**Product:** a treadmill gait trainer for children: a moving walkway, body-weight support, and powered legs that guide hip, knee and ankle.

**Who and why**
- Children's hospitals and rehabilitation clinics. Walking a weak child by hand takes two or three therapists; one should be enough.

**The child**
- 95 to 130 cm tall, up to 60 kg, hips 200 to 290 mm wide
- Arrives in a wheelchair up to 700 mm wide, 130 kg with the child, pushed by an adult

**Training**
- 0.2 to 2.5 km/h on a surface of at least 1.2 x 0.45 m
- Hip 25° back and 40° forward, knee 70°, ankle 15° up and 20° down
- Moves limp legs through a walking pattern
- Support of 5 to 30 kg, in steps of 3 kg or finer, following 50 mm of rise and fall
- Leg lengths reset within a minute

**Safety**
- Lifts the child 800 mm within 20 s, and lowers without mains power
- Stops a collapsing child within 200 mm
- Handrails take 800 N at their ends
- IEC 60601-1, IEC 60601-1-2 and IEC 80601-2-78

**Room**
- At most 4.0 m long, 1.7 m wide and 2.6 m high in use; at most 650 kg
- Reaches the room through a double door, 1.4 m wide and 2.0 m high
- 230 V, 1,800 W at most

**Business**
- 30 machines a year
- Build cost under €35,000; one-off tooling under €10,000

**Maker**
- A therapy-equipment firm with sheet-metal, welding, machining, electrical and assembly shops. Outside suppliers offer castings, mouldings, printed plastics, extrusions, forgings, routing, forming, coating and circuit boards.

---

**What the child asks of the machine**

Thigh and shank are each about 0.245 of body height, so they run from 233 to 319 mm. The links adjust from 210 to 360 mm.

A 0.9 m stride at 2.5 km/h takes 1.3 s, and the leg swings for about 0.5 s of it. The knee then moves 60° in 0.26 s: 230°/s on average, some 360°/s at its peak.

The worst hoist case is a 60 kg child whose legs give way.

**Getting in, being held, being walked**

| Choice | Taken | Alternative, and why it loses |
|---|---|---|
| Clearing the entry | Legs hang on a gate hinged to one column | A carriage sliding rearward would stand on the ramp the wheelchair needs |
| Weight support | Weight stack, with the hoist winch riding on it | A force-controlled winch must work at every step; the stack gives its force passively, and one rope does both jobs |
| Joint drive | Rotary module for each joint | A push rod on a 55 mm crank must move at 0.44 m/s at full knee speed: 5,200 rpm on a 5 mm screw, beside a link that changes length |
| Link length | Motorised lead screw | Hand clamps mean four settings with the child waiting |
| Pelvis height | Parallelogram with gas springs | A vertical slide avoids the small fore-and-aft shift, but needs long guides behind the child |

The columns lean back to 950 mm height, then forward. Their front faces stand about 420 mm behind the hip line at that height, leaving the therapist room, yet the arch carries the rope above the child. A 1.6 kN rope load pulls down 0.51 m ahead of the columns' centres at the hanger, and 0.12 m ahead at the cabinet: about 1,000 N m. One 3 mm box column, 160 x 80 mm square to its lean, sees about 17 MPa from that.

The arch lifts off at a splice 1,360 mm up, for the doorway.

**One drive for six joints**

A shared module means 180 a year, alike but for the gear ratio, instead of three small batches, which serves the cost aim. Each has a frameless 0.42 N m motor, a size 17 strain wave set and one crossed-roller bearing that takes tilt and thrust in 10 mm of length.

| Joint | Demand | Rated / peak | Speed |
|---|---|---|---|
| Hip, 100:1 | 25 N m at 25° forward | 24 / 54 N m | 228°/s |
| Knee, 50:1 | 14 N m with the shank level | 14.7 / 34 N m | 456°/s |
| Ankle, 100:1 | 35 N m with 30 kg on the forefoot | 24 / 54 N m | 228°/s |

- Hip: the child's leg gives 9.6 kg x 9.81 x 0.33 m x sin 25° = 13 N m. The powered leg, estimated at 7 kg with its centre 0.41 m down, adds 12. Held straight at 40° they ask 38 N m, above the rating. This falls to nothing as the leg passes vertical.
- Knee: the child's and the powered shank, estimated together, give 7.1 kg x 9.81 x 0.2 m = 14 N m. A 100:1 set would be too slow.
- Ankle: 30 x 9.81 x 0.12 m = 35 N m, for a short part of each step.
- At 54 N m, each of the six M4 output screws on their 24 mm circle must hold 750 N by friction. At a friction of 0.15 that takes 5 kN of preload, so high-strength screws.

The tread's underside lies 60 mm below the ankle axis. A 76 mm module there would clear the belt by only 22 mm before its cover. It sits 85 mm higher and turns the foot through a crank and parallel link.

**Links that grow without going slack**

Each link is two 8 mm aluminium plates joined by a profile rail with two carriages. The Tr8 x 2 screw has a 5° helix, below the friction angle of 8.5° at an assumed friction of 0.15, so it holds its length without current; creep under walking loads, when greased, is to be tested. A full 150 mm takes 30 s at 5 mm/s.

At the carriages the lower thigh plate is 33 mm wide: 33 x 8³/12 = 1,400 mm⁴ against sideways bending. A spine on edge adds 12 x 28³/12 = 22,000 mm⁴.

Two 750 N gas springs act at 66 mm from the carrier's pivot: 1,500 x 66/371 = 267 N of lift, about the estimated weight of legs and carrier. An index plunger locks the carrier for transfers.

**Catching a fall**

Twelve steel and four aluminium plates give about 3.5 to 35 kg of support, in steps of 2.4 and 0.8 kg. The carriage rises 100 mm freely, then meets two shock absorbers with 80 mm of stroke. On the bare carriage a 60 kg child frees 555 N x 0.18 m = 100 J; the pair takes 120 J. The rope sees 1.6 kN.

Each hanger bow end then takes 400 N. At the screw holes that is 400 x 170/390 = 174 MPa, half the yield of the S355 steel, 10 mm thick. If only two of the four straps carry, it doubles to 348 MPa, hardly under the yield: that case is to be worked out before release, and the bows thickened to suit.

The winch gives 30 N m/0.0325 m = 920 N at 51 mm/s. A 60 kg child first pulls the carriage up 180 mm, so 900 mm of rope would lift the child only 720 mm. The drum winds 990 mm, and its limit switch is set to that. These 4.8 turns, two that always stay on and one rope's width take 7.8 x 5 = 39 mm of the 42 mm between its flanges.

At the top of that lift the rope leaves the drum 17.8 mm to the side of its pulley, and crosses the head bar 17.8 x 581/708 = 14.6 mm off the middle. With half its own thickness that makes 17.1 mm, where the 32 mm hole gives 16: the rope would rub on steel. The hole must grow to 40 mm.

The mid and top pulleys guide the child's rope. Their bolts' shoulders are as long as the stacks they hold, so tolerances could leave them loose; a 1 mm shim under each head lets the bolt clamp its stack.

**The belt at a crawl**

At 0.2 km/h the motor turns at only 50 rpm through its 4:1 belt, so it is a servo with an encoder. Its 2.4 N m becomes 9.6 N m at the roller, about 230 N at the belt. A 60 kg child at an assumed friction of 0.3 needs 177 N.

**Thirty a year: cut, bend, weld, print**

Moulds for the 18 handed leg covers alone would overrun the tooling budget.

| Pieces | Material | Process and what it asks |
|---|---|---|
| Base | S235 box tube | Sawn, drilled, welded; weld-in bushes carry threads in thin walls |
| Columns, arch | S235 sheet | Laser-cut, rolled, welded; flat sides and single curves |
| Gate | S235 tube and plate | Sawn, cut, welded; bores reamed afterwards |
| Handrails | S355 tube, 32 x 4 | Mandrel bent, chromed; 110 mm bends |
| Link plates | 6061-T6 | Milled from ground plate; flat profiles |
| Module housings | 6061-T6 | Turned; bolt circles drilled on the mill |
| Leg covers | PA12 | Sintered and painted; 3 mm walls, bosses built in |
| Motor hood, rear cap | ABS | Vacuum formed; tapered sides |
| Ramp cheeks | HDPE | Routed; rounded edges |
| Treadmill deck | Phenolic-faced plywood | Routed |

Raw sheet edges can cut, so they are deburred before coating. So can a thin sliver on the thigh covers, which is trimmed off before painting.

Motors, reducers, bearings, rails, gas springs, shock absorbers, castors and all electronics but the encoder and fuse boards are bought. Four 250 kg levelling castors carry the base.

**Power that stops, a hoist that still works**

Mains passes a filter and isolating transformer in the front trolley. Stop buttons drop the joints, length drives, belt and hoist. The gate switches disable only joints and belt, so the hoist can still lift a child from the chair. A battery lowers the child without mains.

Trunk cables run through the right beam and column and down the gate's hinge axis, where they twist rather than stretch. Leg looms hang in loops long enough for full link travel. Surge arrays protect each encoder data pair at its plug. The fuse board's capacitors sit on solid pads, which are harder to solder, so the board is preheated.

**Building and servicing**

The welded base comes first, then treadmill, columns and arch, rope gear, gate, legs, cabinet and ramp. Modules are closed by three tie screws and checked on the bench before six through bolts fix them to a hip arm or link. Trolley, ramp and covers come off separately.

**Verdict against the brief**

| Target | Verdict |
|---|---|
| Child's height, hip width | Met: links 210–360 mm, 180–320 mm between hip covers |
| Child up to 60 kg | Missed at the thigh cuff: it centres thighs up to 120 mm, and a thicker one sits off the link's line |
| Joint angles | Met: hip 30°/50°, knee 80°, ankle 20°/25° |
| Speed, surface | Met: up to about 3 km/h; 1,420 x 520 mm over the deck |
| Limp legs | To be tested; the hip slightly passes its rating at the front of each stride. The knee's 14 N m leaves out the swing's acceleration, so each joint's torque over a stride must be worked out first |
| One therapist | Not shown; a trial with one therapist must cover transfer, fitting and walking |
| Support | Range, steps and 100 mm of movement met by calculation; swing in force to be tested |
| Length reset | Met: 30 s |
| Lift and lowering | Lift not yet shown: 990 mm of rope less 180 mm of carriage rise and 10 mm for the rope's stretch leaves just 800 mm, in 990/51 = 19.4 s; the harness's stretch is to be added to the rope wound, for which 20 s leaves 30 mm, and the lift timed with 60 kg hanging. Battery lowering to be tested |
| Fall within 200 mm | 180 mm calculated, plus 10 mm of rope stretch; whether the harness stays within the last 10 mm is to be worked out, then drop tested |
| Wheelchair | Width met: about 850 mm clear. The push up the ramp, 130 x 9.81 x sin 9.5° = 210 N, is to be tested; ramp and end caps to be load tested |
| Handrail, 800 N | Tube about 240 MPa against 355; column welds to be tested |
| Room size | Met in training: 3.97 m long, under 1.5 m wide, 2.34 m high. Width missed while loading: the open gate brings it to about 2.4 m. Can the buyer's rooms spare that while a child is loaded? |
| Doorway | Met with arch, cabinet, trolley and ramp off: about 1.22 x 1.65 m |
| Mass | 575 kg estimated; to be weighed |
| 1,800 W | Not shown: full supplies (1,450 W) and 160 W at the belt make 1,610 W before losses, and losses above 190 W would break the limit. The real draw is to be worked out, capped in the drives if need be, and tested |
| Standards | To be tested |
| Cost, tooling | Not costed; shared modules, welded sheet and mould-free covers serve them |

Trade-offs I accept, except where a change is named or a question left open:
- The ramp rises 232 mm over 1,390 mm, which is 9.5° and steep for a wheelchair. A slope of 1 in 12 would run 2.8 m and break the length limit. A ramp 500 mm shorter would rise at 14.6° and ask a push of 320 N, heavy for one adult. Backward tipping is to be tested. The slope stays open: can the buyer spare room for a longer ramp, or a second adult to push?
- The ankle can't supply full push-off for an unsupported 60 kg child.
- The stack's inertia makes the support swing by some 80 N either way at 30 kg, top speed and 50 mm of rise and fall. Open too: can the buyer's therapists train with that?
- The cuffs centre limbs of 60 to 120 mm; a thicker thigh sits forward of the link's line. That strains the child's hip and knee, so the thigh cuff must set further back, and further in to keep the thigh off the link's plates; how far, and whether its force cell moves too, is to be worked out.
- With a child hanging who outweighs the chosen support, the carriage rises to its end stop and the hanger sits 180 mm lower.
- A 100 N side load at the foot bends the leg by an estimated 4 mm.
- The joints have no brakes, so a therapist can move a limb with the power off; the effort is to be tested.

**No child aboard until thigh cuff and head bar are redrawn and the hanger bows worked out**

The model that follows has neither the thigh cuff's change nor the head bar's wider hole. Both hold up its release, as does the hanger bows' two-strap case, because a child could be hurt.

Details to tidy:
- The gas springs have 0.4 mm of end play.
- The motor hood's sleeves match their stacks exactly, so tolerances may leave them loose.

design.py (build123d, millimetres) builds the pieces and their assembly, and ends with product, the parts list, where each made piece names the folder of its shop programs. Its other words: bodies: what moves as one, the first standing still; joins: how the copies of a body hold; joints: a tree, each at 0 in the pose drawn; stops: copies that meet at the end of a range; loops: pins that close a linkage; couples: gears, screws, belts and cables; cables: drawn only; order: each copy with the way it comes from, and how far; show: about six seconds of the product at work; carries: the load of its use; yearly: how many are made in a year; spec: the ratings, loads, sizes and flows of such a product; drives: what moves each axis; tools: tool points with their payload. Part 1 of 7:

FILE: design.py
"""The child faces -x; its left side is -y."""
from collections import defaultdict
from contextlib import contextmanager
from functools import cache
from math import acos, asin, atan2, cos, degrees, hypot, pi, radians, sin, sqrt, tan

from build123d import *


def circle_of(n, d, start=0):
    return [polar(d / 2, start + 360 * k / n) for k in range(n)]


def polar(r, angle, centre=(0, 0)):
    return centre[0] + r * cos(radians(angle)), centre[1] + r * sin(radians(angle))


def grid(us, vs):
    return [(u, v) for u in us for v in vs]


# ---- Materials and finishes
STEEL, SHEET, STAINLESS, SHAFTING = "mild steel S235", "steel DC01", "stainless steel 304", "hardened shaft steel"
STRONG_STEEL, ALU, ALU_SHEET, NYLON = "structural steel S355", "aluminium 6061-T6", "aluminium 5052-H32", "PA12"
WHITE, GREY, BLACK, DARK = "#f2f2f0 paint", "#a9a9a6 paint", "#1d1d1f paint", "#333335 paint"
GREEN, YELLOW, ZINC, ANODISED = "#62bd28 paint", "#f7c80e paint", "zinc steel", "black anodised"

# ---- Standard parts
PITCH = {3: 0.5, 4: 0.7, 5: 0.8, 6: 1, 8: 1.25, 10: 1.5, 12: 1.75}
CLEAR = {3: 3.4, 4: 4.5, 5: 5.5, 6: 6.6, 8: 9, 10: 11, 12: 13.5}
CAP_HEAD = {3: (5.5, 2.5), 4: (7, 3), 5: (8.5, 4), 6: (10, 5), 8: (13, 6), 10: (16, 8), 12: (18, 10)}  # across, key
BUTTON_HEAD = {4: (7.6, 2.2, 2.5), 5: (9.5, 2.75, 3), 6: (10.5, 3.3, 4), 8: (14, 4.4, 5)}  # across, high, key
PILOT = 3.4  # for 4.2 tapping screws
PRESS = 0.02  # a dowel's hole is reamed so much under its size
BUSH_D = {4: 8, 5: 9, 6: 10, 8: 13, 10: 16, 12: 18}  # weld-in bushes that carry the threads in thin walls
BEARINGS = {"6800": (10, 19, 5, 12.9), "6901": (12, 24, 6, 15.8), "6201": (12, 32, 10, 18.4), "6204": (20, 47, 14, 28.6)}  # bore, outside, width, inner ring
X, Y, Z = Vector(1, 0, 0), Vector(0, 1, 0), Vector(0, 0, 1)

# ---- Base
BEAM_Y, BEAM_W, BEAM_H, BEAM_WALL = 540, 80, 125, 5
BEAM_FRONT, BEAM_REAR, BEAM_Z = -1296, 962, 103
BEAM_TOP, BEAM_MID, INNER_Y, OUTER_Y = BEAM_Z + BEAM_H, BEAM_Z + BEAM_H / 2, BEAM_Y - BEAM_W / 2, BEAM_Y + BEAM_W / 2
CROSS_W, CROSS_H = 75, 45
CROSS_TOP = BEAM_Z + CROSS_H
FRONT_CROSS_X, CASTOR_CROSS_X, DECK_CROSS_X = -1240, -1000, (-690, -10, 670)
CASTOR_Y, SOCKET_X, SOCKET_LENGTH = 455, (-1245, 888), 110
FOOT_BOLTS_X = (-40, 0, 40, 715, 745, 775)
RAIL_X, RAIL_W, RAIL_H = (-880, 66), 79, 92
SADDLE_X, SADDLE_LENGTH = (-960, -400), 290
RAIL_END_SCREWS = grid((-831, -791), (277, 303))  # on both faces
RAIL_SCREWS = [*RAIL_END_SCREWS, (-751, 277), (-692, 277)]
SHOULDER_SCREWS, REAR_RAIL_SCREWS = [(-945, 300), (-945, 270)], [(x + SADDLE_X[1] - SADDLE_X[0], z) for x, z in RAIL_SCREWS[-2:]]
CLIP_SCREWS = [(-751, 188), (-692, 188), (52, 196), (52, 135)]  # blanking screws that carry nothing
BRIDGE_Y, BRIDGE = 400, [(-1112, 440, 14), (-960, 455, 14)]
POLE_X, TRUNK_IN, TRUNK_UP_X, STAY_UP_X = -1190, (-1100, 190), 200, 645
TIES, TOP_TIE, TIE_PLAY, HOIST_CABLE = [(110, 165), (560, 165)], (400, 780), 8, (500, 165)
RAMP_PEG = (905, 170)

# ---- Treadmill
ROLLER_X, ROLLER_Z, ROLLER_D, ROLLER_HALF = (-810, 790), 196, 80, 298
TREAD_MID = sum(ROLLER_X) / 2
BELT_HALF, BELT_T = 260, 2
DECK_T, DECK_HALF_X, DECK_HALF_Y = 25, 735, 342
DECK_TOP, BUFFER_Y, BUFFER_H = ROLLER_Z + ROLLER_D / 2, 322, 60
LANDING_Z, LANDING_T, LANDING_HALF = 242, 3, 852
FLANGE_Z = CROSS_TOP + LANDING_T
AXLE_D, BLOCK_Y, BLOCK_W, BLOCK_BOLT = 20, 331, 22, 44
MOTOR_AT, MOTOR_FACE_Y, MOTOR_LENGTH, MOTOR_BOLTS = (-1110, 222), -240, 148, circle_of(4, 90, 45)  # 80 mm servo flange
BIG_PULLEY_D, SMALL_PULLEY_D, DRIVE_Y, BRACKET_SLOT = 120, 30, -282, 12
RIBS, RIB_PITCH, RIB_DEPTH, GROOVE_DEPTH, RIB_ANGLE = 8, 2.34, 1.8, 2.2, 40  # profile PJ, ISO 9982
BRACKET_BOLTS = grid((MOTOR_AT[0] - 54, MOTOR_AT[0] + 54), (-212, -172))
TRAY_X, TRAY_Y, HOOD_RIM, HOOD_TOP, HOOD_WALL = (-1278, -870), 404, LANDING_Z + 1, 346, 2.5
HOOD = [(-1280, HOOD_RIM), (-1236, 298, 10), (-1100, HOOD_TOP, 250), (-930, HOOD_TOP, 40), (-783, HOOD_RIM)]
HOOD_END, HOOD_POSTS, TRAY_BOLTS, DOCK_Y = -845, grid((-1000,), (-120, 120)), grid((CASTOR_CROSS_X,), (-360, 360)), 330
GUARD_SCREWS = grid((-712,), (-420, 420))
PAN_X, PAN_SCREWS_Y, PAN_T = (CASTOR_CROSS_X, DECK_CROSS_X[0]), (-390, 0, 390), 2
END_CAP_X, END_CAP_HALF, END_CAP_T, END_CAP_SCREWS = ROLLER_X[1] - 6, 57, 4, grid((-35, 35), (420,))  # over the rear roller's ends
LANDING_BUSHES = [(x - TREAD_MID, y) for x, y in (GUARD_SCREWS[1], *[(END_CAP_X + u, v) for u, v in END_CAP_SCREWS])]
LANDING_BUSHES += [(-x, y) for x, y in LANDING_BUSHES]  # one rail fits both sides
TRAY_UNITS = {"Belt servo drive": ("servo drive 230 V 750 W with safe torque off", (134, 150, 55), 1300, [(-1120, 230)])}

# ---- Front trolley
TROLLEY_Y, CHEEK_T, TROLLEY_Z = 470, 25, 50
TROLLEY_CHEEK = [(-1657, 48, 8), (-1274, 48, 8), (-1274, 76, 8), (-1352, 76, 10), (-1262, 333, 42), (-1500, 333, 700), (-1657, 303, 10)]
TROLLEY_FRONT, TROLLEY_LEDGE, HANDLE_AT, HANDLE_D = -1653, 268, (-1332, 305), 28
TROLLEY_CASTORS, TROLLEY_CHEEK_SCREWS = grid((-1612, -1300), (-440, 440)), grid((-1610, -1500, -1400), (92,))
LID_SCREWS_Y, INLET_AT, LEAD_HOLE = (-380, 0, 380), (0, 240), (100, 190)
TROLLEY_WALL = Plane((-1356, 0, (TROLLEY_Z + 4 + TROLLEY_LEDGE) / 2), x_dir=Y, z_dir=(TROLLEY_LEDGE - TROLLEY_Z - 4, 0, -8))
TROLLEY_UNITS = {
    "Isolating transformer": ("medical isolating transformer 230 V 2000 VA, cased", (170, 170, 120), 15000, [(-1510, 0)]),
    "Mains filter": ("mains filter with two-pole breaker 230 V 10 A", (110, 55, 60), 550, [(-1510, -125)]),
    "Contactor": ("safety contactor with mirror contact, 24 V coil, 6 poles 20 A", (80, 72, 85), 520, [(-1465, 125), (-1577, 125), (-1510, -416)]),
    "Supply fuse block": ("fused distribution block 24 V, three ways: 4 A, 5 A and 16 A", (76, 40, 45), 130, [(-1510, 427)]),
    "Supply 48 V": ("enclosed medical power supply 230 V to 48 V 1000 W, 21 A", (210, 105, 61), 1900, [(-1510, 222)]),
    "Supply 24 V": ("enclosed medical power supply 230 V to 24 V 450 W, 18.8 A", (210, 105, 41), 1200, [(-1510, 345)]),
    "Computer": ("fanless panel computer 24 V 60 W with radio for the remote", (200, 190, 65), 2600, [(-1510, -280)])}
BACK_EARTH = (30, 40)
EARTHS = {  # each sheet near mains parts has a stud: where, its way, the way of its wire, and the sheet's thickness
    "trolley tray": ((-1625, 60, TROLLEY_Z + 4), Z, Y, 4), "trolley lid": ((TROLLEY_FRONT + 1.5, 60, 200), X, -Z, 1.5),
    "trolley back": (tuple(TROLLEY_WALL.from_local_coords(BACK_EARTH)), -TROLLEY_WALL.z_dir, -TROLLEY_WALL.y_dir, 1.5), "motor tray": ((-1180, 60, FLANGE_Z), Z, -X, 3)}

# ---- Ramp
RAMP_Y, RAMP_CHEEK_T, RAMP_T = 465, 30, 4
RAMP_CHEEK = [(848, 0, 70), (2362, 0, 20), (2140, 140, 380), (1800, 152, 260), (1150, 298, 620), (848, 298, 52)]
RAMP_TOP, RAMP_TOE = (900, 236), (2290, 4)
RAMP_SLOPE = degrees(atan2(RAMP_TOP[1] - RAMP_TOE[1], RAMP_TOE[0] - RAMP_TOP[0]))
RAMP_SCREWS, RAMP_RIBS, RAMP_FLANGE, RAMP_FOOT = (90, 260, 450, 660, 870, 1015), (42, 160, 350, 560, 770, 980), (20, 1030), 1208  # along the slope
RAMP_SEAT, RAMP_DROP = 8, 48  # the deck's flanges stand in pockets in the cheeks

# ---- Columns and arch
COLUMN_T, COLUMN_DEPTH, FOOT_T = 3, 176, 10
SPLICE_X, SPLICE_Z, KNEE_Z, COLLAR_Z = 128, 1360, 950, 1293
LOWER_LEAN, UPPER_LEAN = 25, 22
FOOT_TOP, ARCH_Z, ARCH_TOP, ARCH_UNDER = BEAM_TOP + FOOT_T, SPLICE_Z + 6, 2335, 2295
ARCH_OUTER = [(OUTER_Y, ARCH_Z + 0.5), (444, ARCH_TOP, 110)]
ARCH_INNER = [(INNER_Y, ARCH_Z + 0.05), (369.6, ARCH_UNDER, 50)]
ARCH_CLOSE = degrees(atan2(ARCH_OUTER[0][0] - ARCH_OUTER[1][0], ARCH_OUTER[1][1] - ARCH_OUTER[0][1]))
SPLICE_BOLTS, COLUMN_SCREW = [(266, 1123), (386, 1123)], (309, 831)  # the last blanks a hole under the handrail
STAY, STAY_W = [(695, FOOT_TOP), (695, 345, 8), (590, 345, 20), (540, 690, 15), (433, 690)], 60
GUSSET_Z, GUSSET_T, FAR_GUSSET_X, NEAR_GUSSET_X, NEAR_GUSSET_Y = (945, 1292), 10, 500, 578, -572
HINGE_RIB_Z, HINGE_RIB_T, HINGE_RIB_X = 1280, 6, 470
HEAD_BOTTOM, HEAD_POSTS, LAMP_Y = 2150, grid((-130,), (-200, 200)), 330
TRUNK_OUT_Z = 800

# ---- Rope gear
HANGER_X, HANGER_Z, ROPE_Y, ROPE_Z, ROPE_D = -116, 2116, -750, 2272, 5
PULLEY_R, MID_PULLEY = 55, (215, 1532)
ROPE_X = MID_PULLEY[0] + PULLEY_R
ROPE_LEAN = degrees(atan2(MID_PULLEY[0] - HANGER_X, ROPE_Z - MID_PULLEY[1]) + asin(PULLEY_R / hypot(MID_PULLEY[0] - HANGER_X, ROPE_Z - MID_PULLEY[1])))
POST_D, POST_DROP, POST_BACK, POST_REACH = 45, 88, 8, 104
FLANGE_T, FLANGE_BOLTS, GUARD_BOLTS = 10, [(-54, -22), (-54, 22), (-4, -35), (-4, 35)], grid((69,), (-12, 12))
DOUBLER_T, DOUBLER_HALF, DOUBLER_SPAN = 8, 70, {"Mid": (-138, 8), "Top": (-124, 22)}  # inside the arch, from face to face
FORK = 37  # over the head pulley's lugs, with 1 for the coat and the weld
BOW_X, BOW_Y, BOW_T, BOW_END, HOIST_TRAVEL = 95, 180, 10, 1995, 990  # 800 for the child, 180 for the carriage's rise and 10 for the rope's stretch

# ---- Handrails
HUB_AT, HUB_D, HUB_W, HANDRAIL_D = (90, 950), 140, 40, 32
HANDRAIL = [(-125, 0, 1062), (-370, 0, 1062), (-605, -130, 1145)]
HANDRAIL_WAY = (Vector(HANDRAIL[0]) - Vector(HUB_AT[0], 0, HUB_AT[1])).normalized()
HANDRAIL_BEND, POLE_BEND, TUBE_WALL = 110, 150, 2.5
RAIL_WALL, RAIL_ROOT, RAIL_PIN, HUB_GAP, AXLE = 4, 14, 28, 41, 16
INDEX_R, INDEX_ANGLE, INDEX_STEPS, COVER_MAGNETS = 52, 320, (0, 20, 40), [polar(52, a) for a in (0, 150)]

# ---- Screen
POLE_D, STEM_D, POLE_FOOT, SOCKET_TOP = 48, 35, BEAM_TOP + 12, 452
POLE = [(POLE_X, -BEAM_Y, POLE_FOOT), (POLE_X, -BEAM_Y, 790), (-1552, 0, 1135), (-1552, 0, 1315)]
POLE_PORT, PORT_CAP = (147, 24), (48, 28)  # a cable port: how far below the upper bend's corner, and its diameter; its cap's length and width
SCREEN_Z, SCREEN_BACK, SCREEN_SIZE = 1462, -1407, (590, 355, 45)
VESA = grid((-50, 50), (-50, 50))  # VESA 100

# ---- Cabinet and counterweight
CABINET_Y, CABINET_Z, CABINET_TOP = (-629, -868), 70, 963
CABINET_FLOOR = CABINET_Z + 6
CABINET = [(654, CABINET_FLOOR), (658, 376, 20), (482, 376, 25), (454, CABINET_TOP, 35), (62, CABINET_TOP, 35), (62, CABINET_FLOOR)]
BEZEL_DEPTH, BEZEL_SCREWS_Z = 68, (130, 850)
PANEL = [(93, 92, 4), (634, 92, 4), (637, 350, 12), (459, 350, 25), (432, 932, 16), (90, 932, 16), (105, 490, 300)]
WINDOW_AT, WINDOW_D, WINDOW_SLOT = (268, 683), 196, (353, 909, 62)
DOOR_TOP, LOCK_AT, PULL_AT, DOOR_MAGNETS = 296, (366, 268), (362, 220), grid((112, 615), (190,))
CABINET_CASTORS = grid((105, 590), (-665, -835))
STACK_Z, PLATE_SIZE, PLATES, CHOSEN, ROD_X, ROD_D, WEIGHT_TRAVEL = 345, (280, 80, 14.5), 16, 6, 120, 16, 100
LIGHT_PLATES, CARRIAGE_T, CARRIAGE_BACK, PIN_GRIP = 4, 15, 92, 60  # the support rises from 3.5 kg by 0.8 kg a light plate and 2.4 kg a steel one
GUIDE_D, GUIDE_BOLTS = 26, circle_of(4, 36, 45)  # flanged linear ball bush, size 16
BUFFER_STROKE, FALL_BUFFERS, HEAD_BAR_T = 80, [(-ROD_X, -45), (ROD_X, 45)], 10
HEAD_BAR_Z = CABINET_TOP - 2 - HEAD_BAR_T
STACK_TOP = STACK_Z + PLATES * PLATE_SIZE[2]
DRUM_R, DRUM_Z, KEYWAY = 32.5, STACK_TOP + 67, (6, 11.8)  # DIN 6885 keyway for an 18 mm shaft
WINCH_FACE, WORM_Z, WINCH_BOLTS, GUARD_FEET, ROPE_ANCHOR = -28, 28, grid((-82, -42), (-46, 46)), grid((28,), (-54, 54)), (0, -34)
CABINET_UNITS = {
    "Hoist drive": ("DC servo drive 24 V 15 A with brake output, two limit inputs and a position input", (110, 75, 30), 300, [(560, 270)]),
    "Hoist battery": ("emergency lowering unit for a patient hoist: battery 24 V 2.9 Ah, charger and change-over relay 15 A", (160, 100, 70), 2600, [(300, 200)])}
CABINET_STOP, LOWERING_BUTTON, STACK_SENSOR, SENSOR_SCREWS = (100, 820), (100, 740), (175, 640), grid((0,), (-78, 78))

# ---- Gate and rear housing
HINGE_AT, HINGE_Z, HINGE_H, GATE_SWING = (552, 520), (1026, 1248), 50, 150  # the open gate takes the raised legs off the ramp
HINGE_BOLTS = [(485, z + v) for z in HINGE_Z for v in (-12, 12)]
GATE_X, GATE_TUBE, GATE_SKIN, GATE_Y, GATE_Z = 545, 40, 4, (-440, 440), (810, 1275)
WEB_ANGLE, WEB_T = -90, 10
HINGE_STOP = polar(25, WEB_ANGLE + GATE_SWING + degrees(asin((WEB_T / 2 + 5) / 25)))
LATCH_AT, LATCH_PIN, LATCH_SWING = (492, 1029), (565, 1029), 40
LEVER_Y = NEAR_GUSSET_Y - 6.3
HOOK_Y, STRIKER_D, LEVER_ANGLE, GUSSET_SCREW = NEAR_GUSSET_Y + 52.5, 20, -66, (480, 1255)
LEVER_STOPS = [polar(42, angle + way * degrees(asin(14 / 42)), LATCH_AT) for angle, way in ((LEVER_ANGLE, -1), (LEVER_ANGLE + LATCH_SWING, 1))]
GATE_BUFFER_Y, GATE_BUFFER_H, LUG_T = -545, 25, 10
GATE_STOP_X = LATCH_PIN[0] - STRIKER_D / 2 - GATE_BUFFER_H
GATE_REST_T, GATE_REST_H, GATE_REST_NOSE, GATE_BUFFER_Z = 15, 20, 12, LATCH_PIN[1] + 6  # the buffer goes in over the rest
SWITCH_X, SWITCH_LENGTH, SWITCH_GAP, SWITCH_REACH, FLAG_T = 535, 60, 2, 33, 3  # M12 x 1 barrel
HOOK_UNDER, FLAG_Z = STRIKER_D / 2 + 1, 1230
SWITCH_FACES = [z - SWITCH_GAP for z in (FLAG_Z, LATCH_AT[1] + HOOK_UNDER)]
HOUSING_Y, HOUSING_Z, HOUSING_R, BAND_X = 452, (800, 1285), 42, (587, 757)
CAP_BACK = [(826, 1285), (882, 998), (830, 800)]
CAP_WALL, BAND_SCREWS_Y = 3.1, (-330, 330)
GATE_WALL = Plane((GATE_X, 0, 0), x_dir=Z, z_dir=X)  # its u is z, and its v is -y
GATE_UNITS = {
    "Joint servo drive": ("brushless servo drive 48 V 8 A, peak 20 A, EtherCAT, two encoder inputs, safe torque off", (105, 80, 26), 220, grid((918,), (-335, -240, -145, 145, 240, 335))),
    "Stepper driver": ("stepper driver 24 V 2 A, CAN, two switch inputs", (76, 52, 24), 110, grid((1075,), (-355, -295, 295, 355))),
    "Motion controller": ("real-time motion controller 24 V 15 W, EtherCAT, CAN, Ethernet", (130, 110, 45), 600, [(1130, -170)]),
    "Safety relay": ("two-channel safety relay 24 V, 3 contacts 6 A", (76, 30, 95), 210, [(1182, 360), (1182, -262)]),
    "Fuse block 24 V": ("fused distribution block 24 V, eight ways with keyed plugs", (50, 60, 30), 120, [(1021, 192), (1021, -192)]),
    "Shunt regulator": ("shunt regulator 56 V 50 W for what the drives feed back, with through terminals 25 A", (76, 50, 30), 190, [(1182, 285)]),
    "Loom terminal": ("terminal block with keyed sockets for one leg's loom, 48 V 20 A", (76, 30, 30), 90, grid((1022,), (-85, 85))),
    "Force amplifier": ("eight-channel bridge amplifier 24 V, CAN", (76, 70, 24), 160, [(1182, -335)])}
FUSE_BOARD_AT, FUSE_BOARD_SIZE, FUSE_BOARD_HOLES = (1130, 170), (150, 110), grid((-69, 69), (-49, 49))
FUSE_PLUGS = [(-58, -25), *grid(range(-45, 46, 18), (43,))]  # 48 V in, and six ways out
STOP_BUTTON, FAN_AT, TRUNK_HOLE = (0, 1150), (672, 200), (625, 390)

# ---- Pelvis carrier
PIVOT, PIVOT_GAP, ARM, ARM_DROP, ARM_DIP, ARM_SWING, TAIL = (601, 898), 110, 400, 22, 5, 80, 70
ARM_Y, ARM_W, PLATE_T, CHEEK_Y, SPACER_HALF = 30, 32, 8, 46, 14
PIVOT_HALF = CHEEK_Y - PLATE_T / 2 - 1.4  # the bush's flange and 0.4 of play; the cheeks are welded over a gauge
ARM_END = polar(ARM, 180 + ARM_DROP, PIVOT)
TAIL_END, SPRING_TOP = polar(TAIL, ARM_DROP, PIVOT), (655, 1140)
ARM_STOPS = [polar(ARM_W / 2 + 6, 270 + ARM_DROP + ARM_DIP, polar(30, 180 + ARM_DROP + ARM_DIP, PIVOT)),
             polar(ARM_W / 2 + 6, 90 + ARM_DROP - ARM_SWING, polar(45, 180 + ARM_DROP - ARM_SWING, PIVOT))]
LOCK_R, LOCK_STEPS, LOCK_PIN, LOCK_THREAD = 58, range(0, ARM_SWING + 1, 20), 12, 33  # index plunger M20 x 1.5
CARRIER_LOCK = polar(LOCK_R, ARM_DROP - ARM_SWING, (ARM_END[0], ARM_END[1] + PIVOT_GAP))
UNLOCKED = {"carrier lock": LOCK_PIN}
SHAFT_D, SHAFTS, PAD_X, PAD_SCREWS_Z = 20, grid((85,), (730, 790)), 10, (740, 780)

# ---- Legs. A leg's sketches have x rearward and v upward from a joint's axis; w runs outward from the machine's middle.
LEG_X, HIP_Z, LINK, LINK_TRAVEL, WIDTH_RANGE = -116, 725, 210, 150, (-12, 58)
KNEE_AXIS_Z, ANKLE_Z = HIP_Z - LINK, HIP_Z - 2 * LINK
HIP_RANGE, KNEE_RANGE, ANKLE_RANGE = (-30, 50), (0, 80), (-25, 20)
IN_PLATE, OUT_PLATE = (160, 168), (184, 192)  # w of the plates on the joints' outputs, and of those that carry the joints
WIDTH_SHAFT_W = OUT_PLATE[1] - WIDTH_RANGE[0]
LANE_X, CARRIAGE_LENGTH, CARRIAGE_PITCH, LANE_TOP = -56, 42, 43, {"thigh": 56, "shank": 23}  # miniature 15 profile rail with two carriages
LANE_LENGTH, PLATE_END = LINK_TRAVEL + CARRIAGE_PITCH + CARRIAGE_LENGTH, {"thigh": -176, "shank": -193}
RAIL_HOLES, CARRIAGE_HOLES = (-85, -55, -15, 25, 65, 105), grid((-12.5, 12.5), (-10, 10))
LEAD_X, LEAD_W, STEPPER_V, NUT_V, NUT_BOLTS = -72, 218, 22, 30, circle_of(4, 16, 45)
NEMA_17, BRACKET_SCREWS_X, NUT_BLOCK_X = grid((-15.5, 15.5), (-15.5, 15.5)), (-67, -50), -81
STOP_R, HIP_STOP, KNEE_STOPS, ANKLE_STOPS = 44, 65, (-18.5, 98.5), (52.5, -47.5)  # two degrees outside the ranges
HIP_DISC_R, HIP_NOTCH = 54, (HIP_STOP + HIP_RANGE[0] - 10.5, HIP_STOP + HIP_RANGE[1] + 10.5)
HIP_SHROUD_AT, HIP_SHROUD_HALF, HIP_SHROUD_HOLES = -41, 21, [(45, -12), (45, 12)]  # angles, and the holes' radius and angle
HIP_SHROUD_SCREWS = [polar(r, HIP_SHROUD_AT + angle) for r, angle in HIP_SHROUD_HOLES]
SPINE_X, SPINE_H, SPINE_FOOT, SPINE_SCREWS, SPINE_LEADS = (-52, -40), 28, 32, grid((-46,), (43, 65, 135, 170)), (107, 9)
ANKLE_DRIVE_V, CRANK, SOLE_V, SOLE_SCREWS = 85, 55, -55, grid((-75, -15), (-38,))
ANKLE_BOLTS = circle_of(4, 38, 45)
LIMB_R, CUFF_V, CUFF_W = {"thigh": 45, "shank": 35}, {"thigh": 102, "shank": 135}, 102  # set for the smallest child
CUFF_X = {link: r + 8 for link, r in LIMB_R.items()}
CELLS, CELL_LENGTH, CELL_HOLES = {link: (x + 40, CUFF_V[link]) for link, x in CUFF_X.items()}, 50, (-6, 6)
CUFF_T, CUFF_FLAT, CUFF_WING, CUFF_BEND, CUFF_STUDS, CUFF_BRACKET_T = 4, 12, 30, 35, (-7, 7), 5
CUFF_HALF, STRAP_HALF, WRAP_HALF, WRAP_T, WRAP_END = 32, 19, 40, 6, 80  # the wrap pads the limb from this angle round its front
CUFF_BACK, CUFF_SIDE = (-4, 18), (-14, 8)  # its slots: limbs of 60 to 120 across come on the links' line, and clear of the plates
SHOE_STRAPS, SHOE_SIDES, SOLE_TREAD_T = (-45, 45), (-74, -18), 5
GUARD_W, GUARD_BOSSES, SHROUD_R, SHROUD_ARC = 151.5, [(14, 38), (-14, 40)], 57, (-32, 112)
STRAP_BAR_SCREWS, KNEE_CAP_SCREWS = [(-69, -135), (-44, -135)], [(-30, -28), (-33, 12)]
BLOCK_SCREWS = grid((SHAFTS[0][0] - LEG_X - 13, SHAFTS[0][0] - LEG_X + 13), (35,))
COVER_SCREWS = {"hip": [(75, 40), (150, 62), (140, 2)], "thigh": [(-22, 104), (25, 92)], "knee": [(43, 19), (32, 35)], "shank": [(8, 133), (-30, 47)], "ankle": [(-31, 13), (-31, -2)]}
HIP_RIM_SCREW, RIM_BOSS, HIP_VENTS = (66, 92), 13, [(-66, 68), (-76, 18)]
JUNCTION_AT, JUNCTION_SIZE, END_SWITCHES = {"hip": (112, 0), "thigh": (0, 106), "shank": (-25, 136)}, (24, 16, 24), grid((-60,), (48, 181))
LEADS_AT, THIGH_LEAD_HOLE, SHANK_LEAD_HOLE, LEAD_HOLE_D, HIP_LOOM_HOLE = {"hip": 0, "thigh": 120, "shank": 180}, (-4, 82), (-4, 142), 10, (48, 212)
ANCHOR_POSTS, ANCHOR_W, ANCHOR_T, COVER_WALL = [(124, 94), (186, 104), (211, 101)], 144, 5, 3
HIP_COVER = [(-96, 28), (-80, 70), (-36, 98), (10, 103), (55, 105), (111, 120), (184, 132), (229, 114), (252, 55), (246, -10), (222, -31), (150, -29), (88, -28), (44, -46), (6, -57), (-32, -46), (-68, -12)]
THIGH_COVER = [(-114, 88), (-106, 128), (-76, 144), (-15, 144), (42, 142), (60, 116), (47, 74), (6, 45), (-28, 37), (-62, 29), (-98, 42)]
KNEE_COVER = [(-120, 12), (-112, -25), (-84, -44), (-30, -47), (18, -44), (46, -16), (52, 16), (38, 41), (8, 40), (-28, 33), (-62, 26), (-96, 33), (-114, 29)]
KNEE_POD = [(-38, -6), (-24, -36), (10, -42), (60, -18), (104, 16), (118, 52), (100, 80), (68, 78), (26, 50), (-20, 28)]
SHANK_COVER = [(-96, 95), (-95, 138), (-79, 153), (-30, 154), (22, 140), (54, 100), (52, 54), (16, 34), (-40, 34), (-81, 35), (-95, 50)]
SHANK_DOME = [(-62, 92), (-52, 134), (-14, 148), (26, 133), (51, 98), (47, 56), (10, 37), (-36, 46)]
ANKLE_COVER = [(-124, 2), (-112, 25), (-80, 28), (-30, 27), (14, 26), (31, 2), (16, -25), (-30, -27), (-80, -26), (-112, -21)]

# ---- Joint module, along its axis from the output face
MODULE_D, NOSE_D, BARREL_D, MODULE_BOLTS = 76, 61, 58, circle_of(6, 68, 30)
OUTPUT_BOLTS, FLEX_BOLTS, SPLINE_BOLTS, BOARD_SCREWS = circle_of(6, 24, 30), circle_of(6, 19), circle_of(12, 54, 15), circle_of(3, 46, 60)
ROLLERS_Z, CUP_Z, MOUNT_Z, SPLINE_Z, SPLINE_W, SHIELD_Z, STACK_AT, STACK_LENGTH, REAR_BEARING_Z, BOARD_Z = 6, 18, 24, 39.4, 6.5, 55, 62, 14, 81, 94.5
GRIP_Z, FLAT_R = SPLINE_Z + 8.8, 3.5  # the wave generator's set screw, on a flat of the rotor shaft
SPLIT_Z, OUTER_NIP, INNER_NIP = MOUNT_Z + 6, 0.2, 0.1  # gaps that stay at the flanges and behind the clamp, so that the screws tighten on the roller bearing's rings
HEADS_Z, TIE_SCREWS = SHIELD_Z + 5.5, circle_of(3, 68, 60)
BOARD_SEAT_R = 19  # inside of the rim that the encoder board lies on
SHAFT_END, POLE_RING, OUTPUT_RING_Z, MOTOR_SENSOR_R = REAR_BEARING_Z + 8.6, (28, 20, 3), BOARD_Z - 4.5, 14.5
RATIOS, MOTOR_RPM = {"hip": 100, "knee": 50, "ankle": 100}, 3800
RATINGS = {100: (24, 54), 50: (14.7, 34)}  # N m: the lesser of the reducer's rating and the motor's torque at 70%


# ======== Sketches and features. A sketch across x has the coordinates (y, z), across y (x, z), across z (x, y).


def run(corners, closed=False):
    """Lines and arcs through corners (point, radius); a negative radius is a chamfer."""
    edges, ends, n = [], [], len(corners)
    for k, (p, r) in enumerate(corners):
        if not r or not closed and k in (0, n - 1):
            ends.append((p, None, p))
            continue
        a, b = (corners[k - 1][0] - p).normalized(), (corners[(k + 1) % n][0] - p).normalized()
        half = acos(a.dot(b)) / 2
        back = r / tan(half) if r > 0 else -r
        ends.append((p + a * back, p + (a + b).normalized() * (r / sin(half) - r) if r > 0 else None, p + b * back))
    for k, (start, middle, end) in enumerate(ends):
        if (end - start).length > 1e-6:
            edges.append(Edge.make_line(start, end) if middle is None else Edge.make_three_point_arc(start, middle, end))
        if (closed or k < n - 1) and (ends[(k + 1) % n][0] - end).length > 1e-6:
            edges.append(Edge.make_line(end, ends[(k + 1) % n][0]))
    return edges


def corners_of(points):
    return [(Vector(p[0], p[1]), p[2] if len(p) > 2 else 0) for p in points]


def outline(*points):
    """A closed sketch through corners (u, v) or (u, v, radius)."""
    return Face(Wire(run(corners_of(points), closed=True)))


def rect(u0, u1, v0, v1, r=0):
    return outline((u0, v0, r), (u1, v0, r), (u1, v1, r), (u0, v1, r))


def disc(d, u=0, v=0):
    return Face(Wire.make_circle(d / 2, Plane((u, v, 0))))


def slot(a, b, width):
    """An oblong between two centres."""
    a, b = Vector(*a), Vector(*b)
    along = (b - a).normalized() * width / 2
    across = Z.cross(along)
    return outline(*[(p.X, p.Y, width / 2) for p in (a - along - across, b + along - across, b + along + across, a - along + across)])


def sector(inner, outer, start, end):
    arcs = [[polar(r, a) for a in (start, (start + end) / 2, end)] for r in (inner, outer)]
    return Face(Wire([*(Edge.make_three_point_arc(*arc) for arc in arcs), Edge.make_line(arcs[0][0], arcs[1][0]), Edge.make_line(arcs[0][2], arcs[1][2])]))


def hexagon(flats):
    return outline(*circle_of(6, flats / cos(pi / 6)))


def beside(points, t, closed=False):
    """The same path, t further to its left."""
    path, out = corners_of(points), []
    for k, (p, r) in enumerate(path):
        before = (p - path[k - 1][0]).normalized() if k or closed else None
        after = (path[(k + 1) % len(path)][0] - p).normalized() if k < len(path) - 1 or closed else before
        before = after if before is None else before
        q = p + Z.cross(before + after) * (t / (1 + before.dot(after)))
        out.append((q.X, q.Y, r and (r - t if before.cross(after).Z > 0 else r + t)))
    return out


def band(points, t):
    """The section of a bent sheet: a path with its radii, and the metal t to its left."""
    near, far = corners_of(points), corners_of(beside(points, t))
    return Face(Wire([*run(near), *run(far), Edge.make_line(near[0][0], far[0][0]), Edge.make_line(near[-1][0], far[-1][0])]))


def across(axis, at):
    return axis.offset(at) if isinstance(axis, Plane) else {"x": Plane.YZ.offset(at), "y": Plane.XZ.offset(-at), "z": Plane.XY.offset(at)}[axis]


def pad(sketch, axis, start, end, mode=Mode.ADD):
    """Extrudes a sketch, or a list of them, along an axis or a plane's normal."""
    way = across(axis, end).origin - across(axis, start).origin
    faces = sketch if isinstance(sketch, list) else [sketch]
    extrude([across(axis, start) * f for f in faces], amount=way.length, dir=way.normalized(), mode=mode)


def pocket(sketch, axis, start, end):
    pad(sketch, axis, start, end, Mode.SUBTRACT)


def holes(points, d, axis, start, end):
    pocket([disc(d, *p) for p in points], axis, start, end)


def tapped(points, d, axis, mouth, end):
    """Blind threads, drilled two pitches deeper."""
    holes(points, d, axis, mouth, end)
    holes(points, d - PITCH[d], axis, mouth, end + 2 * PITCH[d] * (1 if end > mouth else -1))


def turned(*profile, mode=Mode.ADD):
    """Revolves corners (radius, z) about z."""
    revolve(Plane.XZ * outline(*profile), Axis.Z, mode=mode)


def tube(outside, inside, z0, z1, edge=0):
    turned((inside / 2, z0, -edge), (outside / 2, z0, -edge), (outside / 2, z1, -edge), (inside / 2, z1, -edge))


def box_tube(w, h, wall, axis, start, end):
    pad(rect(-w / 2, w / 2, -h / 2, h / 2, wall + 1), axis, start, end)
    pocket(rect(wall - w / 2, w / 2 - wall, wall - h / 2, h / 2 - wall, 1), axis, start, end)


def bent_tube(points, radius, d, wall):
    path = Wire(run([(Vector(p), radius) for p in points]))
    start = Plane(points[0], z_dir=Vector(points[1]) - Vector(points[0]))
    sweep(start * Face(Wire.make_circle(d / 2), [Wire.make_circle(d / 2 - wall)]), path)


def mirrored(shape, plane=Plane.XZ):
    with BuildPart() as part:
        add(shape.mirror(plane))
    return part.part


def flipped(points):
    """The other half of a symmetrical path."""
    return [(-p[0], *p[1:]) for p in reversed(points)]


# ======== The list of pieces
PIECES, SHAPES = {}, {}


def listed(name, entry):
    def register(function):
        PIECES[name], SHAPES[name] = entry, cache(function)
        return SHAPES[name]
    return register


def made(name, material, finish, **more):
    return listed(name, {"folder": name.lower().replace(" ", "_"), "material": material, "finish": finish, **more})


def bought(name, sold_as, finish, material, grams, **more):
    return listed(name, {"bought": sold_as, "finish": finish, "material": material, "grams": grams, **more})


def standard(name, sold_as, function, *sizes, **more):
    if name not in PIECES:
        listed(name, {"bought": sold_as, **more})(lambda: function(*sizes))
    return name


def thread(d, start, end, male=False, pitch=None):
    return {"male": male, "d": d, "pitch": pitch or PITCH[d], "from": list(start), "to": list(end)}


def make_cap_screw(d, length):
    head, key = CAP_HEAD[d]
    with BuildPart() as part:
        turned((0, -length), (d / 2, -length, -0.1 * d), (d / 2, 0), (head / 2, 0), (head / 2, d, -0.1 * d), (0, d))
        pocket(hexagon(key), "z", 0.45 * d, d)
    return part.part


def make_button_screw(d, length):
    head, high, key = BUTTON_HEAD[d]
    with BuildPart() as part:
        turned((0, -length), (d / 2, -length, -0.1 * d), (d / 2, 0), (head / 2, 0), (head / 2, 0.15 * high), (0.42 * head, 0.6 * high), (0.24 * head, high), (0, high))
        pocket(hexagon(key), "z", 0.35 * high, high)
    return part.part


def make_sunk_screw(d, length):
    with BuildPart() as part:
        turned((0, -length), (d / 2, -length, -0.1 * d), (d / 2, -0.62 * d), (1.12 * d, 0), (0, 0))
        pocket(hexagon(0.625 * d), "z", -0.44 * d, 0)
    return part.part


def make_set_screw(d, length):
    with BuildPart() as part:
        turned((0, -length), (d / 2, -length, -0.1 * d), (d / 2, 0), (0, 0))
        pocket(hexagon(d / 2), "z", -0.5 * d, 0)
    return part.part


def make_tapping_screw(length):
    with BuildPart() as part:
        turned((0, -length), (0.4, -length), (2.1, 3.4 - length), (2.1, 0), (4, 0), (4, 2), (2.6, 3.5), (0, 3.5))
        pocket(rect(-2, 2, -0.5, 0.5), "z", 1.6, 3.5)
        pocket(rect(-0.5, 0.5, -2, 2), "z", 1.6, 3.5)
    return part.part


def make_shoulder_screw(d, length, m, tail, head, high):
    with BuildPart() as part:
        turned((0, -length - tail), (m / 2, -length - tail, -0.6), (m / 2, -length), (d / 2 - 0.01, -length), (d / 2 - 0.01, 0), (head / 2, 0), (head / 2, high, -0.6), (0, high))
        pocket(hexagon(d / 2), "z", high / 2, high)
    return part.part


def make_dowel(d, length):
    lead = {3: 0.5, 4: 0.63, 8: 1.6, 10: 2}[d]
    with BuildPart() as part:
        turned((0, 0), (d / 2 - lead * tan(radians(15)), 0), (d / 2, lead), (d / 2, length, 0.08 * d), (0, length))
    return part.part


def make_nut(d, flats, high):
    with BuildPart() as part:
        pad(hexagon(flats), "z", 0, high)
        holes([(0, 0)], d, "z", 0, high)
    return part.part


def make_lock_nut():
    with BuildPart() as part:
        add(make_nut(10, 16, 8.4))
        turned((5, 8.4), (7.5, 8.4), (7.5, 11.4, -1), (5, 11.4))
    return part.part


def make_earth_lug():
    with BuildPart() as part:
        pad([disc(8), rect(0, 8, -2, 2)], "z", 0, 1.2)
        pad(disc(4.4, 0, 2.2), "x", 7, 15)
        holes([(0, 0)], 4.3, "z", 0, 1.2)
    return part.part


def thread_bush(d):
    """Driven in until its face, on z = 0, is flush with the wall; the weld fills the chamfer and is dressed flat."""
    outside = (BUSH_D[d] + PRESS) / 2
    with BuildPart() as part:
        turned((d / 2, -1.5 * d), (outside, -1.5 * d, -0.5), (outside, 0, -min(0.2 * d, 1.5)), (d / 2, 0))
    return part.part


def make_ring(outside, inside, high):
    with BuildPart() as part:
        tube(outside, inside, 0, high)
    return part.part


def make_outer_ring(bore, outside, width, inner):
    lip, seal = outside / 2 - (outside - bore) / 8, inner / 2 + 0.1
    with BuildPart() as part:
        turned((seal, 0.3), (lip, 0.3), (lip, 0), (outside / 2, 0), (outside / 2, width), (lip, width), (lip, width - 0.3), (seal, width - 0.3))
    return part.part


def make_flanged_bush(bore, outside, length, flange, thick):
    with BuildPart() as part:
        turned((bore / 2 + 0.02, thick), (flange / 2, thick), (flange / 2, 0), (outside / 2, 0), (outside / 2, thick - length, -0.3), (bore / 2 + 0.02, thick - length))
    return part.part


def make_grommet(hole, wall):
    """Its flange lies on z = 0, and its barb catches behind the wall."""
    r = hole / 2
    with BuildPart() as part:
        turned((r - 1.2, 1.5), (r + 2, 1.5, 1), (r + 2, 0), (r - 0.1, 0), (r - 0.1, -wall - 0.1), (r + 0.5, -wall - 0.1), (r - 0.5, -wall - 3), (r - 1.2, -wall - 3))
    return part.part


def make_cased_unit(length, width, high):
    """An electrical unit as sold: a case with two fixing ears, cooling ribs and a row of plug-in terminals."""
    with BuildPart() as part:
        pad(rect(-length / 2, length / 2, -width / 2, width / 2, 3), "z", 0, high)
        pad(rect(-length / 2 - 14, length / 2 + 14, -9, 9, 3), "z", 0, 2)
        holes([(-length / 2 - 8, 0), (length / 2 + 8, 0)], CLEAR[4], "z", 0, 2)
        pocket([rect(-0.35 * length, 0.1 * length, v - 1.5, v + 1.5) for v in (-0.25 * width, 0, 0.25 * width)], "z", high - 1.5, high)
        pad(rect(length / 2 - 16, length / 2 - 4, -0.4 * width, 0.4 * width), "z", high, high + 9)
    return part.part


def cap(d, length):
    return standard(f"Cap screw M{d}x{length}", f"ISO4762 M{d}x{length}", make_cap_screw, d, length)


def button(d, length):
    return standard(f"Button screw M{d}x{length}", f"ISO7380 M{d}x{length}", make_button_screw, d, length)


def sunk(d, length):
    return standard(f"Countersunk screw M{d}x{length}", f"ISO10642 M{d}x{length}", make_sunk_screw, d, length)


def grub(d, length):
    return standard(f"Set screw M{d}x{length}", f"ISO4026 M{d}x{length}", make_set_screw, d, length)


def tapping(length):
    return standard(f"Tapping screw 4.2x{length}", f"TAPPING 4.2x{length}", make_tapping_screw, length)


def nut(d):
    return standard(f"Nut M{d}", f"ISO4032 M{d}", make_nut, d, *{4: (7, 3.2), 5: (8, 4.7), 8: (13, 6.8), 10: (16, 8.4)}[d])


def thin_nut(d, pitch):
    return standard(f"Thin nut M{d}", f"ISO4035 M{d}x{pitch}", make_nut, d, 1.5 * d, d / 2)


def lock_nut():
    return standard("Lock nut M10", "ISO7040 M10", make_lock_nut)


def magnet():
    return standard("Magnet", "MAGNET 10x3", make_ring, 10, 0, 3)


def dowel(d, length):
    return standard(f"Dowel {d}x{length}", f"hardened dowel pin {d} m6 x {length}, steel, ISO 8734", make_dowel, d, length, material="hardened steel, 60 HRC", finish="ground steel", grams=round(d * d * length / 162, 2))


def shoulder(d, length, tail, name=None):
    m, head, high = {8: (6, 13, 5.5), 12: (10, 18, 9)}[d]
    return standard(name or f"Shoulder screw {d}x{length}", f"shoulder screw {d} x {length}, thread M{m} x {tail} with locking patch, 12.9", make_shoulder_screw, d, length, m, tail, head, high,
                    material="alloy steel 42CrMo4", finish="blackened steel", grams=round(d * d * (length + 2 * d) / 160), threads=[thread(m, (0, 0, -length), (0, 0, -length - tail), male=True)])


def bush(bore, outside, length, flange, thick):
    return standard(f"Flanged bush {bore}x{length}", f"flanged plain bush {bore} x {outside} x {length}, PTFE-lined bronze", make_flanged_bush, bore, outside, length, flange, thick,
                    material="phosphor bronze", finish="bronze", grams=round((outside ** 2 - bore ** 2) * length / 120, 1))


def unit_holes(units):
    return [(u + way * (size[0] / 2 + 8), v) for _, size, _, spots in units.values() for u, v in spots for way in (-1, 1)]


# ======== Base


@made("Thread bush M4", STEEL, WHITE)
def make_thread_bush_m4():
    return thread_bush(4)


@made("Thread bush M5", STEEL, GREY)
def make_thread_bush_m5():
    return thread_bush(5)


@made("Thread bush M6", STEEL, WHITE)
def make_thread_bush_m6():
    return thread_bush(6)


@made("Thread bush M8", STEEL, WHITE)
def make_thread_bush_m8():
    return thread_bush(8)


@made("Thread bush M10", STEEL, WHITE)
def make_thread_bush_m10():
    return thread_bush(10)


@made("Thread bush M12", STEEL, WHITE)
def make_thread_bush_m12():
    return thread_bush(12)


def beam(side, ties):
    with BuildPart() as part:
        box_tube(BEAM_W, BEAM_H, BEAM_WALL, "x", BEAM_FRONT, BEAM_REAR)
        wall = side * BEAM_W / 2
        holes(grid(FOOT_BOLTS_X, (0,)), BUSH_D[12], "z", 0, BEAM_H)
        holes(grid((POLE_X, TRUNK_UP_X, STAY_UP_X) if ties else (TRUNK_UP_X,), (0,)), 25, "z", 0, BEAM_H)
        holes([(x, z - BEAM_MID) for x, z in CLIP_SCREWS], 6, "y", 0, wall)
        holes([(TRUNK_IN[0], TRUNK_IN[1] - BEAM_MID)], 25, "y", 0, -wall)
        holes([(RAMP_PEG[0], RAMP_PEG[1] - BEAM_MID)], BUSH_D[10], "y", 0, -wall)
        if ties:
            holes([(x, z - BEAM_MID) for x, z in ties], BUSH_D[10], "y", 0, wall)
            holes([(HOIST_CABLE[0], HOIST_CABLE[1] - BEAM_MID)], 25, "y", 0, wall)
    return part.part


@made("Left beam", STEEL, WHITE)
def make_left_beam():
    return beam(-1, TIES)


@made("Right beam", STEEL, WHITE)
def make_right_beam():
    return beam(1, None)


def cross_member(threads=(), castors=False, dock=False, pan=False):
    with BuildPart() as part:
        box_tube(CROSS_W, CROSS_H, BEAM_WALL, "y", -INNER_Y, INNER_Y)
        if threads:
            holes(grid((0,), threads), BUSH_D[8], "z", 0, CROSS_H)
        if castors:
            holes(grid((0,), (-CASTOR_Y, CASTOR_Y)), BUSH_D[12], "z", -CROSS_H, 0)
        if dock:
            holes(grid((0,), (-DOCK_Y, DOCK_Y)), CLEAR[8], "z", -CROSS_H, CROSS_H)
        if pan:
            holes(grid((0,), PAN_SCREWS_Y), 5, "z", -CROSS_H, 0)
    return part.part


@made("Front cross member", STEEL, WHITE)
def make_front_cross_member():
    return cross_member(dock=True)


@made("Castor cross member", STEEL, WHITE)
def make_castor_cross_member():
    return cross_member([y for _, y in TRAY_BOLTS], castors=True, pan=True)


@made("Deck cross member", STEEL, WHITE)
def make_deck_cross_member():
    return cross_member((-BUFFER_Y, BUFFER_Y), pan=True)


@made("Rear cross member", STEEL, WHITE)
def make_rear_cross_member():
    return cross_member((-BUFFER_Y, BUFFER_Y), castors=True)


@made("Lift socket", STEEL, WHITE)
def make_lift_socket():
    with BuildPart() as part:
        box_tube(CROSS_W, CROSS_H, BEAM_WALL, "y", -SOCKET_LENGTH / 2, SOCKET_LENGTH / 2)
    return part.part


@made("Rail saddle", STEEL, WHITE)
def make_rail_saddle():
    high = RAIL_H - 2
    with BuildPart() as part:
        box_tube(RAIL_W - 4, high, 3, "x", 0, SADDLE_LENGTH)
        holes([(x - SADDLE_X[0], z - BEAM_TOP - high / 2) for x, z in RAIL_SCREWS + SHOULDER_SCREWS], BUSH_D[6], "y", -RAIL_W, RAIL_W)
    return part.part


@made("Beam cap", NYLON, WHITE)
def make_beam_cap():
    half, inside = BEAM_H / 2, BEAM_WALL + 0.2
    with BuildPart() as part:
        pad(outline((0, -half), (14, -half, 6), (36, -18, 40), (4, half, 3), (0, half)), "y", -BEAM_W / 2, BEAM_W / 2)
        pad(rect(-BEAM_W / 2, BEAM_W / 2, -half, half, BEAM_WALL + 1), "x", 0, 40, Mode.INTERSECT)
        pad(rect(inside - BEAM_W / 2, BEAM_W / 2 - inside, inside - half, half - inside, 2), "x", -20, 0)
        pocket(outline((-20, 8 - half), (13, 8 - half), (28, -18), (3, half - 8), (-20, half - 8)), "y", 8 - BEAM_W / 2, BEAM_W / 2 - 8)
    return part.part


@made("Right upper rail", "aluminium 6063-T6", WHITE)
def make_right_upper_rail():
    half, top = RAIL_W / 2, BEAM_TOP + RAIL_H
    with BuildPart() as part:
        pad(band([(half, BEAM_TOP), (half, top, 6), (-half, top, 6), (-half, BEAM_TOP)], 2), "x", *RAIL_X)
        holes(RAIL_SCREWS, CLEAR[6], "y", 0, half)
        holes(RAIL_END_SCREWS + REAR_RAIL_SCREWS, CLEAR[6], "y", 0, -half)
    return part.part

@made("Left upper rail", "aluminium 6063-T6", WHITE)
def make_left_upper_rail():
    return mirrored(make_right_upper_rail())


@made("Right shoulder", NYLON, WHITE)
def make_right_shoulder():
    """Sweeps the upper rail up and inward to the bridge."""
    top, inner, outer = BEAM_TOP + RAIL_H, INNER_Y - 0.5, OUTER_Y + 0.5
    side = [(RAIL_X[0], top + 1), (-934, top + 1, 42), *reversed(BRIDGE), (-1050, BEAM_TOP, 72), (RAIL_X[0], BEAM_TOP)]
    front = [(outer, BEAM_TOP - 9), (outer, 458, 95), (BRIDGE_Y, 458), (BRIDGE_Y, 398), (inner, 398, 25), (inner, BEAM_TOP - 9)]
    with BuildPart() as room:
        pad(outline(*beside(side, 3)), "y", BRIDGE_Y - 1, outer)
        pad(rect(-975, RAIL_X[0], BEAM_TOP - 1, top - 2), "y", BRIDGE_Y - 1, outer)
        pad(outline(*beside(front, 3)), "x", -1130, RAIL_X[0] + 1, Mode.INTERSECT)
    with BuildPart() as part:
        pad(outline(*side), "y", BRIDGE_Y, outer)
        pad(outline(*front), "x", -1130, RAIL_X[0], Mode.INTERSECT)
        add(room.part, mode=Mode.SUBTRACT)
        (x0, z0, _), (x1, z1, _) = BRIDGE
        under = [(x0 + (x1 - x0) * f, z0 + (z1 - z0) * f) for f in (0.85, 0.16)]
        pad(band([p[:2] for p in beside(under, 2.1)], 6), "y", BRIDGE_Y - 30, BRIDGE_Y)  # tongue under the bridge
        holes(SHOULDER_SCREWS, 8.5, "y", inner, inner + 3)
    return part.part


@made("Left shoulder", NYLON, WHITE)
def make_left_shoulder():
    return mirrored(make_right_shoulder())


@made("Bridge", ALU_SHEET, WHITE)
def make_bridge():
    with BuildPart() as part:
        pad(band([(-949, 398), *reversed(BRIDGE), (-1099.7, 398)], 2), "y", -BRIDGE_Y, BRIDGE_Y)
    return part.part


LEVELLING_CASTOR = "levelling castor 70 mm, stem M12, 250 kg"


@bought("Base castor fork", LEVELLING_CASTOR, GREY, "aluminium", 600, threads=[thread(12, (0, 0, 0), (0, 0, 15), male=True)])
def make_base_castor_fork():
    with BuildPart() as part:
        pad(outline((30, -14), (-28, -14), (-52, -72, 12), (-30, -84, 12), (14, -42), (40, -42), (40, -14)), "y", -20, 20)
        holes([(-32, 35 - BEAM_Z)], 74, "y", -15, 15)
        turned((0, -14), (34, -14), (34, 0), (6, 0), (6, 15), (0, 15))
        pad(disc(14, 28, 0), "z", -84, -42)
        pad(disc(26, 28, 0), "z", -78, -66)
        pad(disc(44, 28, 0), "z", -BEAM_Z, -84)
        pad(disc(10, -32, 35 - BEAM_Z), "y", -20, 20)
    return part.part


@bought("Base castor wheel", LEVELLING_CASTOR, "#c9c9c6 plastic", "PA6", 130)
def make_base_castor_wheel():
    with BuildPart() as part:
        pad(disc(70, -32, 35 - BEAM_Z), "y", -14, 14)
        fillet(part.edges().filter_by(GeomType.CIRCLE), 5)
        holes([(-32, 35 - BEAM_Z)], 10.1, "y", -14, 14)
    return part.part


def twin_castor(wheel, high, stem):
    with BuildPart() as part:
        for y0, y1 in ((-0.48 * wheel, -0.17 * wheel), (0.17 * wheel, 0.48 * wheel)):
            pad(disc(wheel, -0.35 * wheel, wheel / 2 - high), "y", y0, y1)
        fillet(part.edges().filter_by(GeomType.CIRCLE), 2)
        pad(disc(0.9 * wheel, -0.35 * wheel, 0.55 * wheel - high), "y", -0.17 * wheel, 0.17 * wheel)
        turned((0, -0.6 * high), (0.16 * wheel, -0.6 * high), (0.16 * wheel, -4), (10, -4), (10, 0), (stem / 2, 0), (stem / 2, 15), (0, 15))
    return part.part


@bought("Trolley castor", "apparatus castor with two 40 mm wheels, stud M8, 25 kg", "black plastic", "PA6", 70, threads=[thread(8, (0, 0, 0), (0, 0, 15), male=True)])
def make_trolley_castor():
    return twin_castor(40, TROLLEY_Z, 8)


# ======== Treadmill


@made("Landing rail", STEEL, GREY)
def make_landing_rail():
    """Side rail of the treadmill, a hat section on the cross members; its top is the therapist's landing."""
    under = LANDING_Z - LANDING_T
    with BuildPart() as part:
        pad(band([(300, CROSS_TOP), (350, CROSS_TOP, 6), (350, under, 3), (INNER_Y - 5, under, 3), (INNER_Y - 5, CROSS_TOP)], LANDING_T), "x", -LANDING_HALF, LANDING_HALF)
        holes([(x - TREAD_MID, BUFFER_Y) for x in DECK_CROSS_X], CLEAR[8], "z", CROSS_TOP, FLANGE_Z)
        holes([(x - TREAD_MID + u, BLOCK_Y) for x in ROLLER_X for u in (-BLOCK_BOLT, BLOCK_BOLT)], BUSH_D[6], "z", CROSS_TOP, FLANGE_Z)
        holes(LANDING_BUSHES, BUSH_D[5], "z", under, LANDING_Z)
    return part.part


@bought("Deck buffer", "rubber buffer 40 x 60, M8 stud and M8 nut", "black rubber", "rubber", 130, threads=[thread(8, (0, 0, 0), (0, 0, -15), male=True), thread(8, (0, 0, BUFFER_H), (0, 0, BUFFER_H - 13))])
def make_deck_buffer():
    with BuildPart() as part:
        turned((0, -15), (4, -15), (4, 0), (20, 0), (20, BUFFER_H), (4, BUFFER_H), (4, BUFFER_H - 13), (0, BUFFER_H - 13))
    return part.part
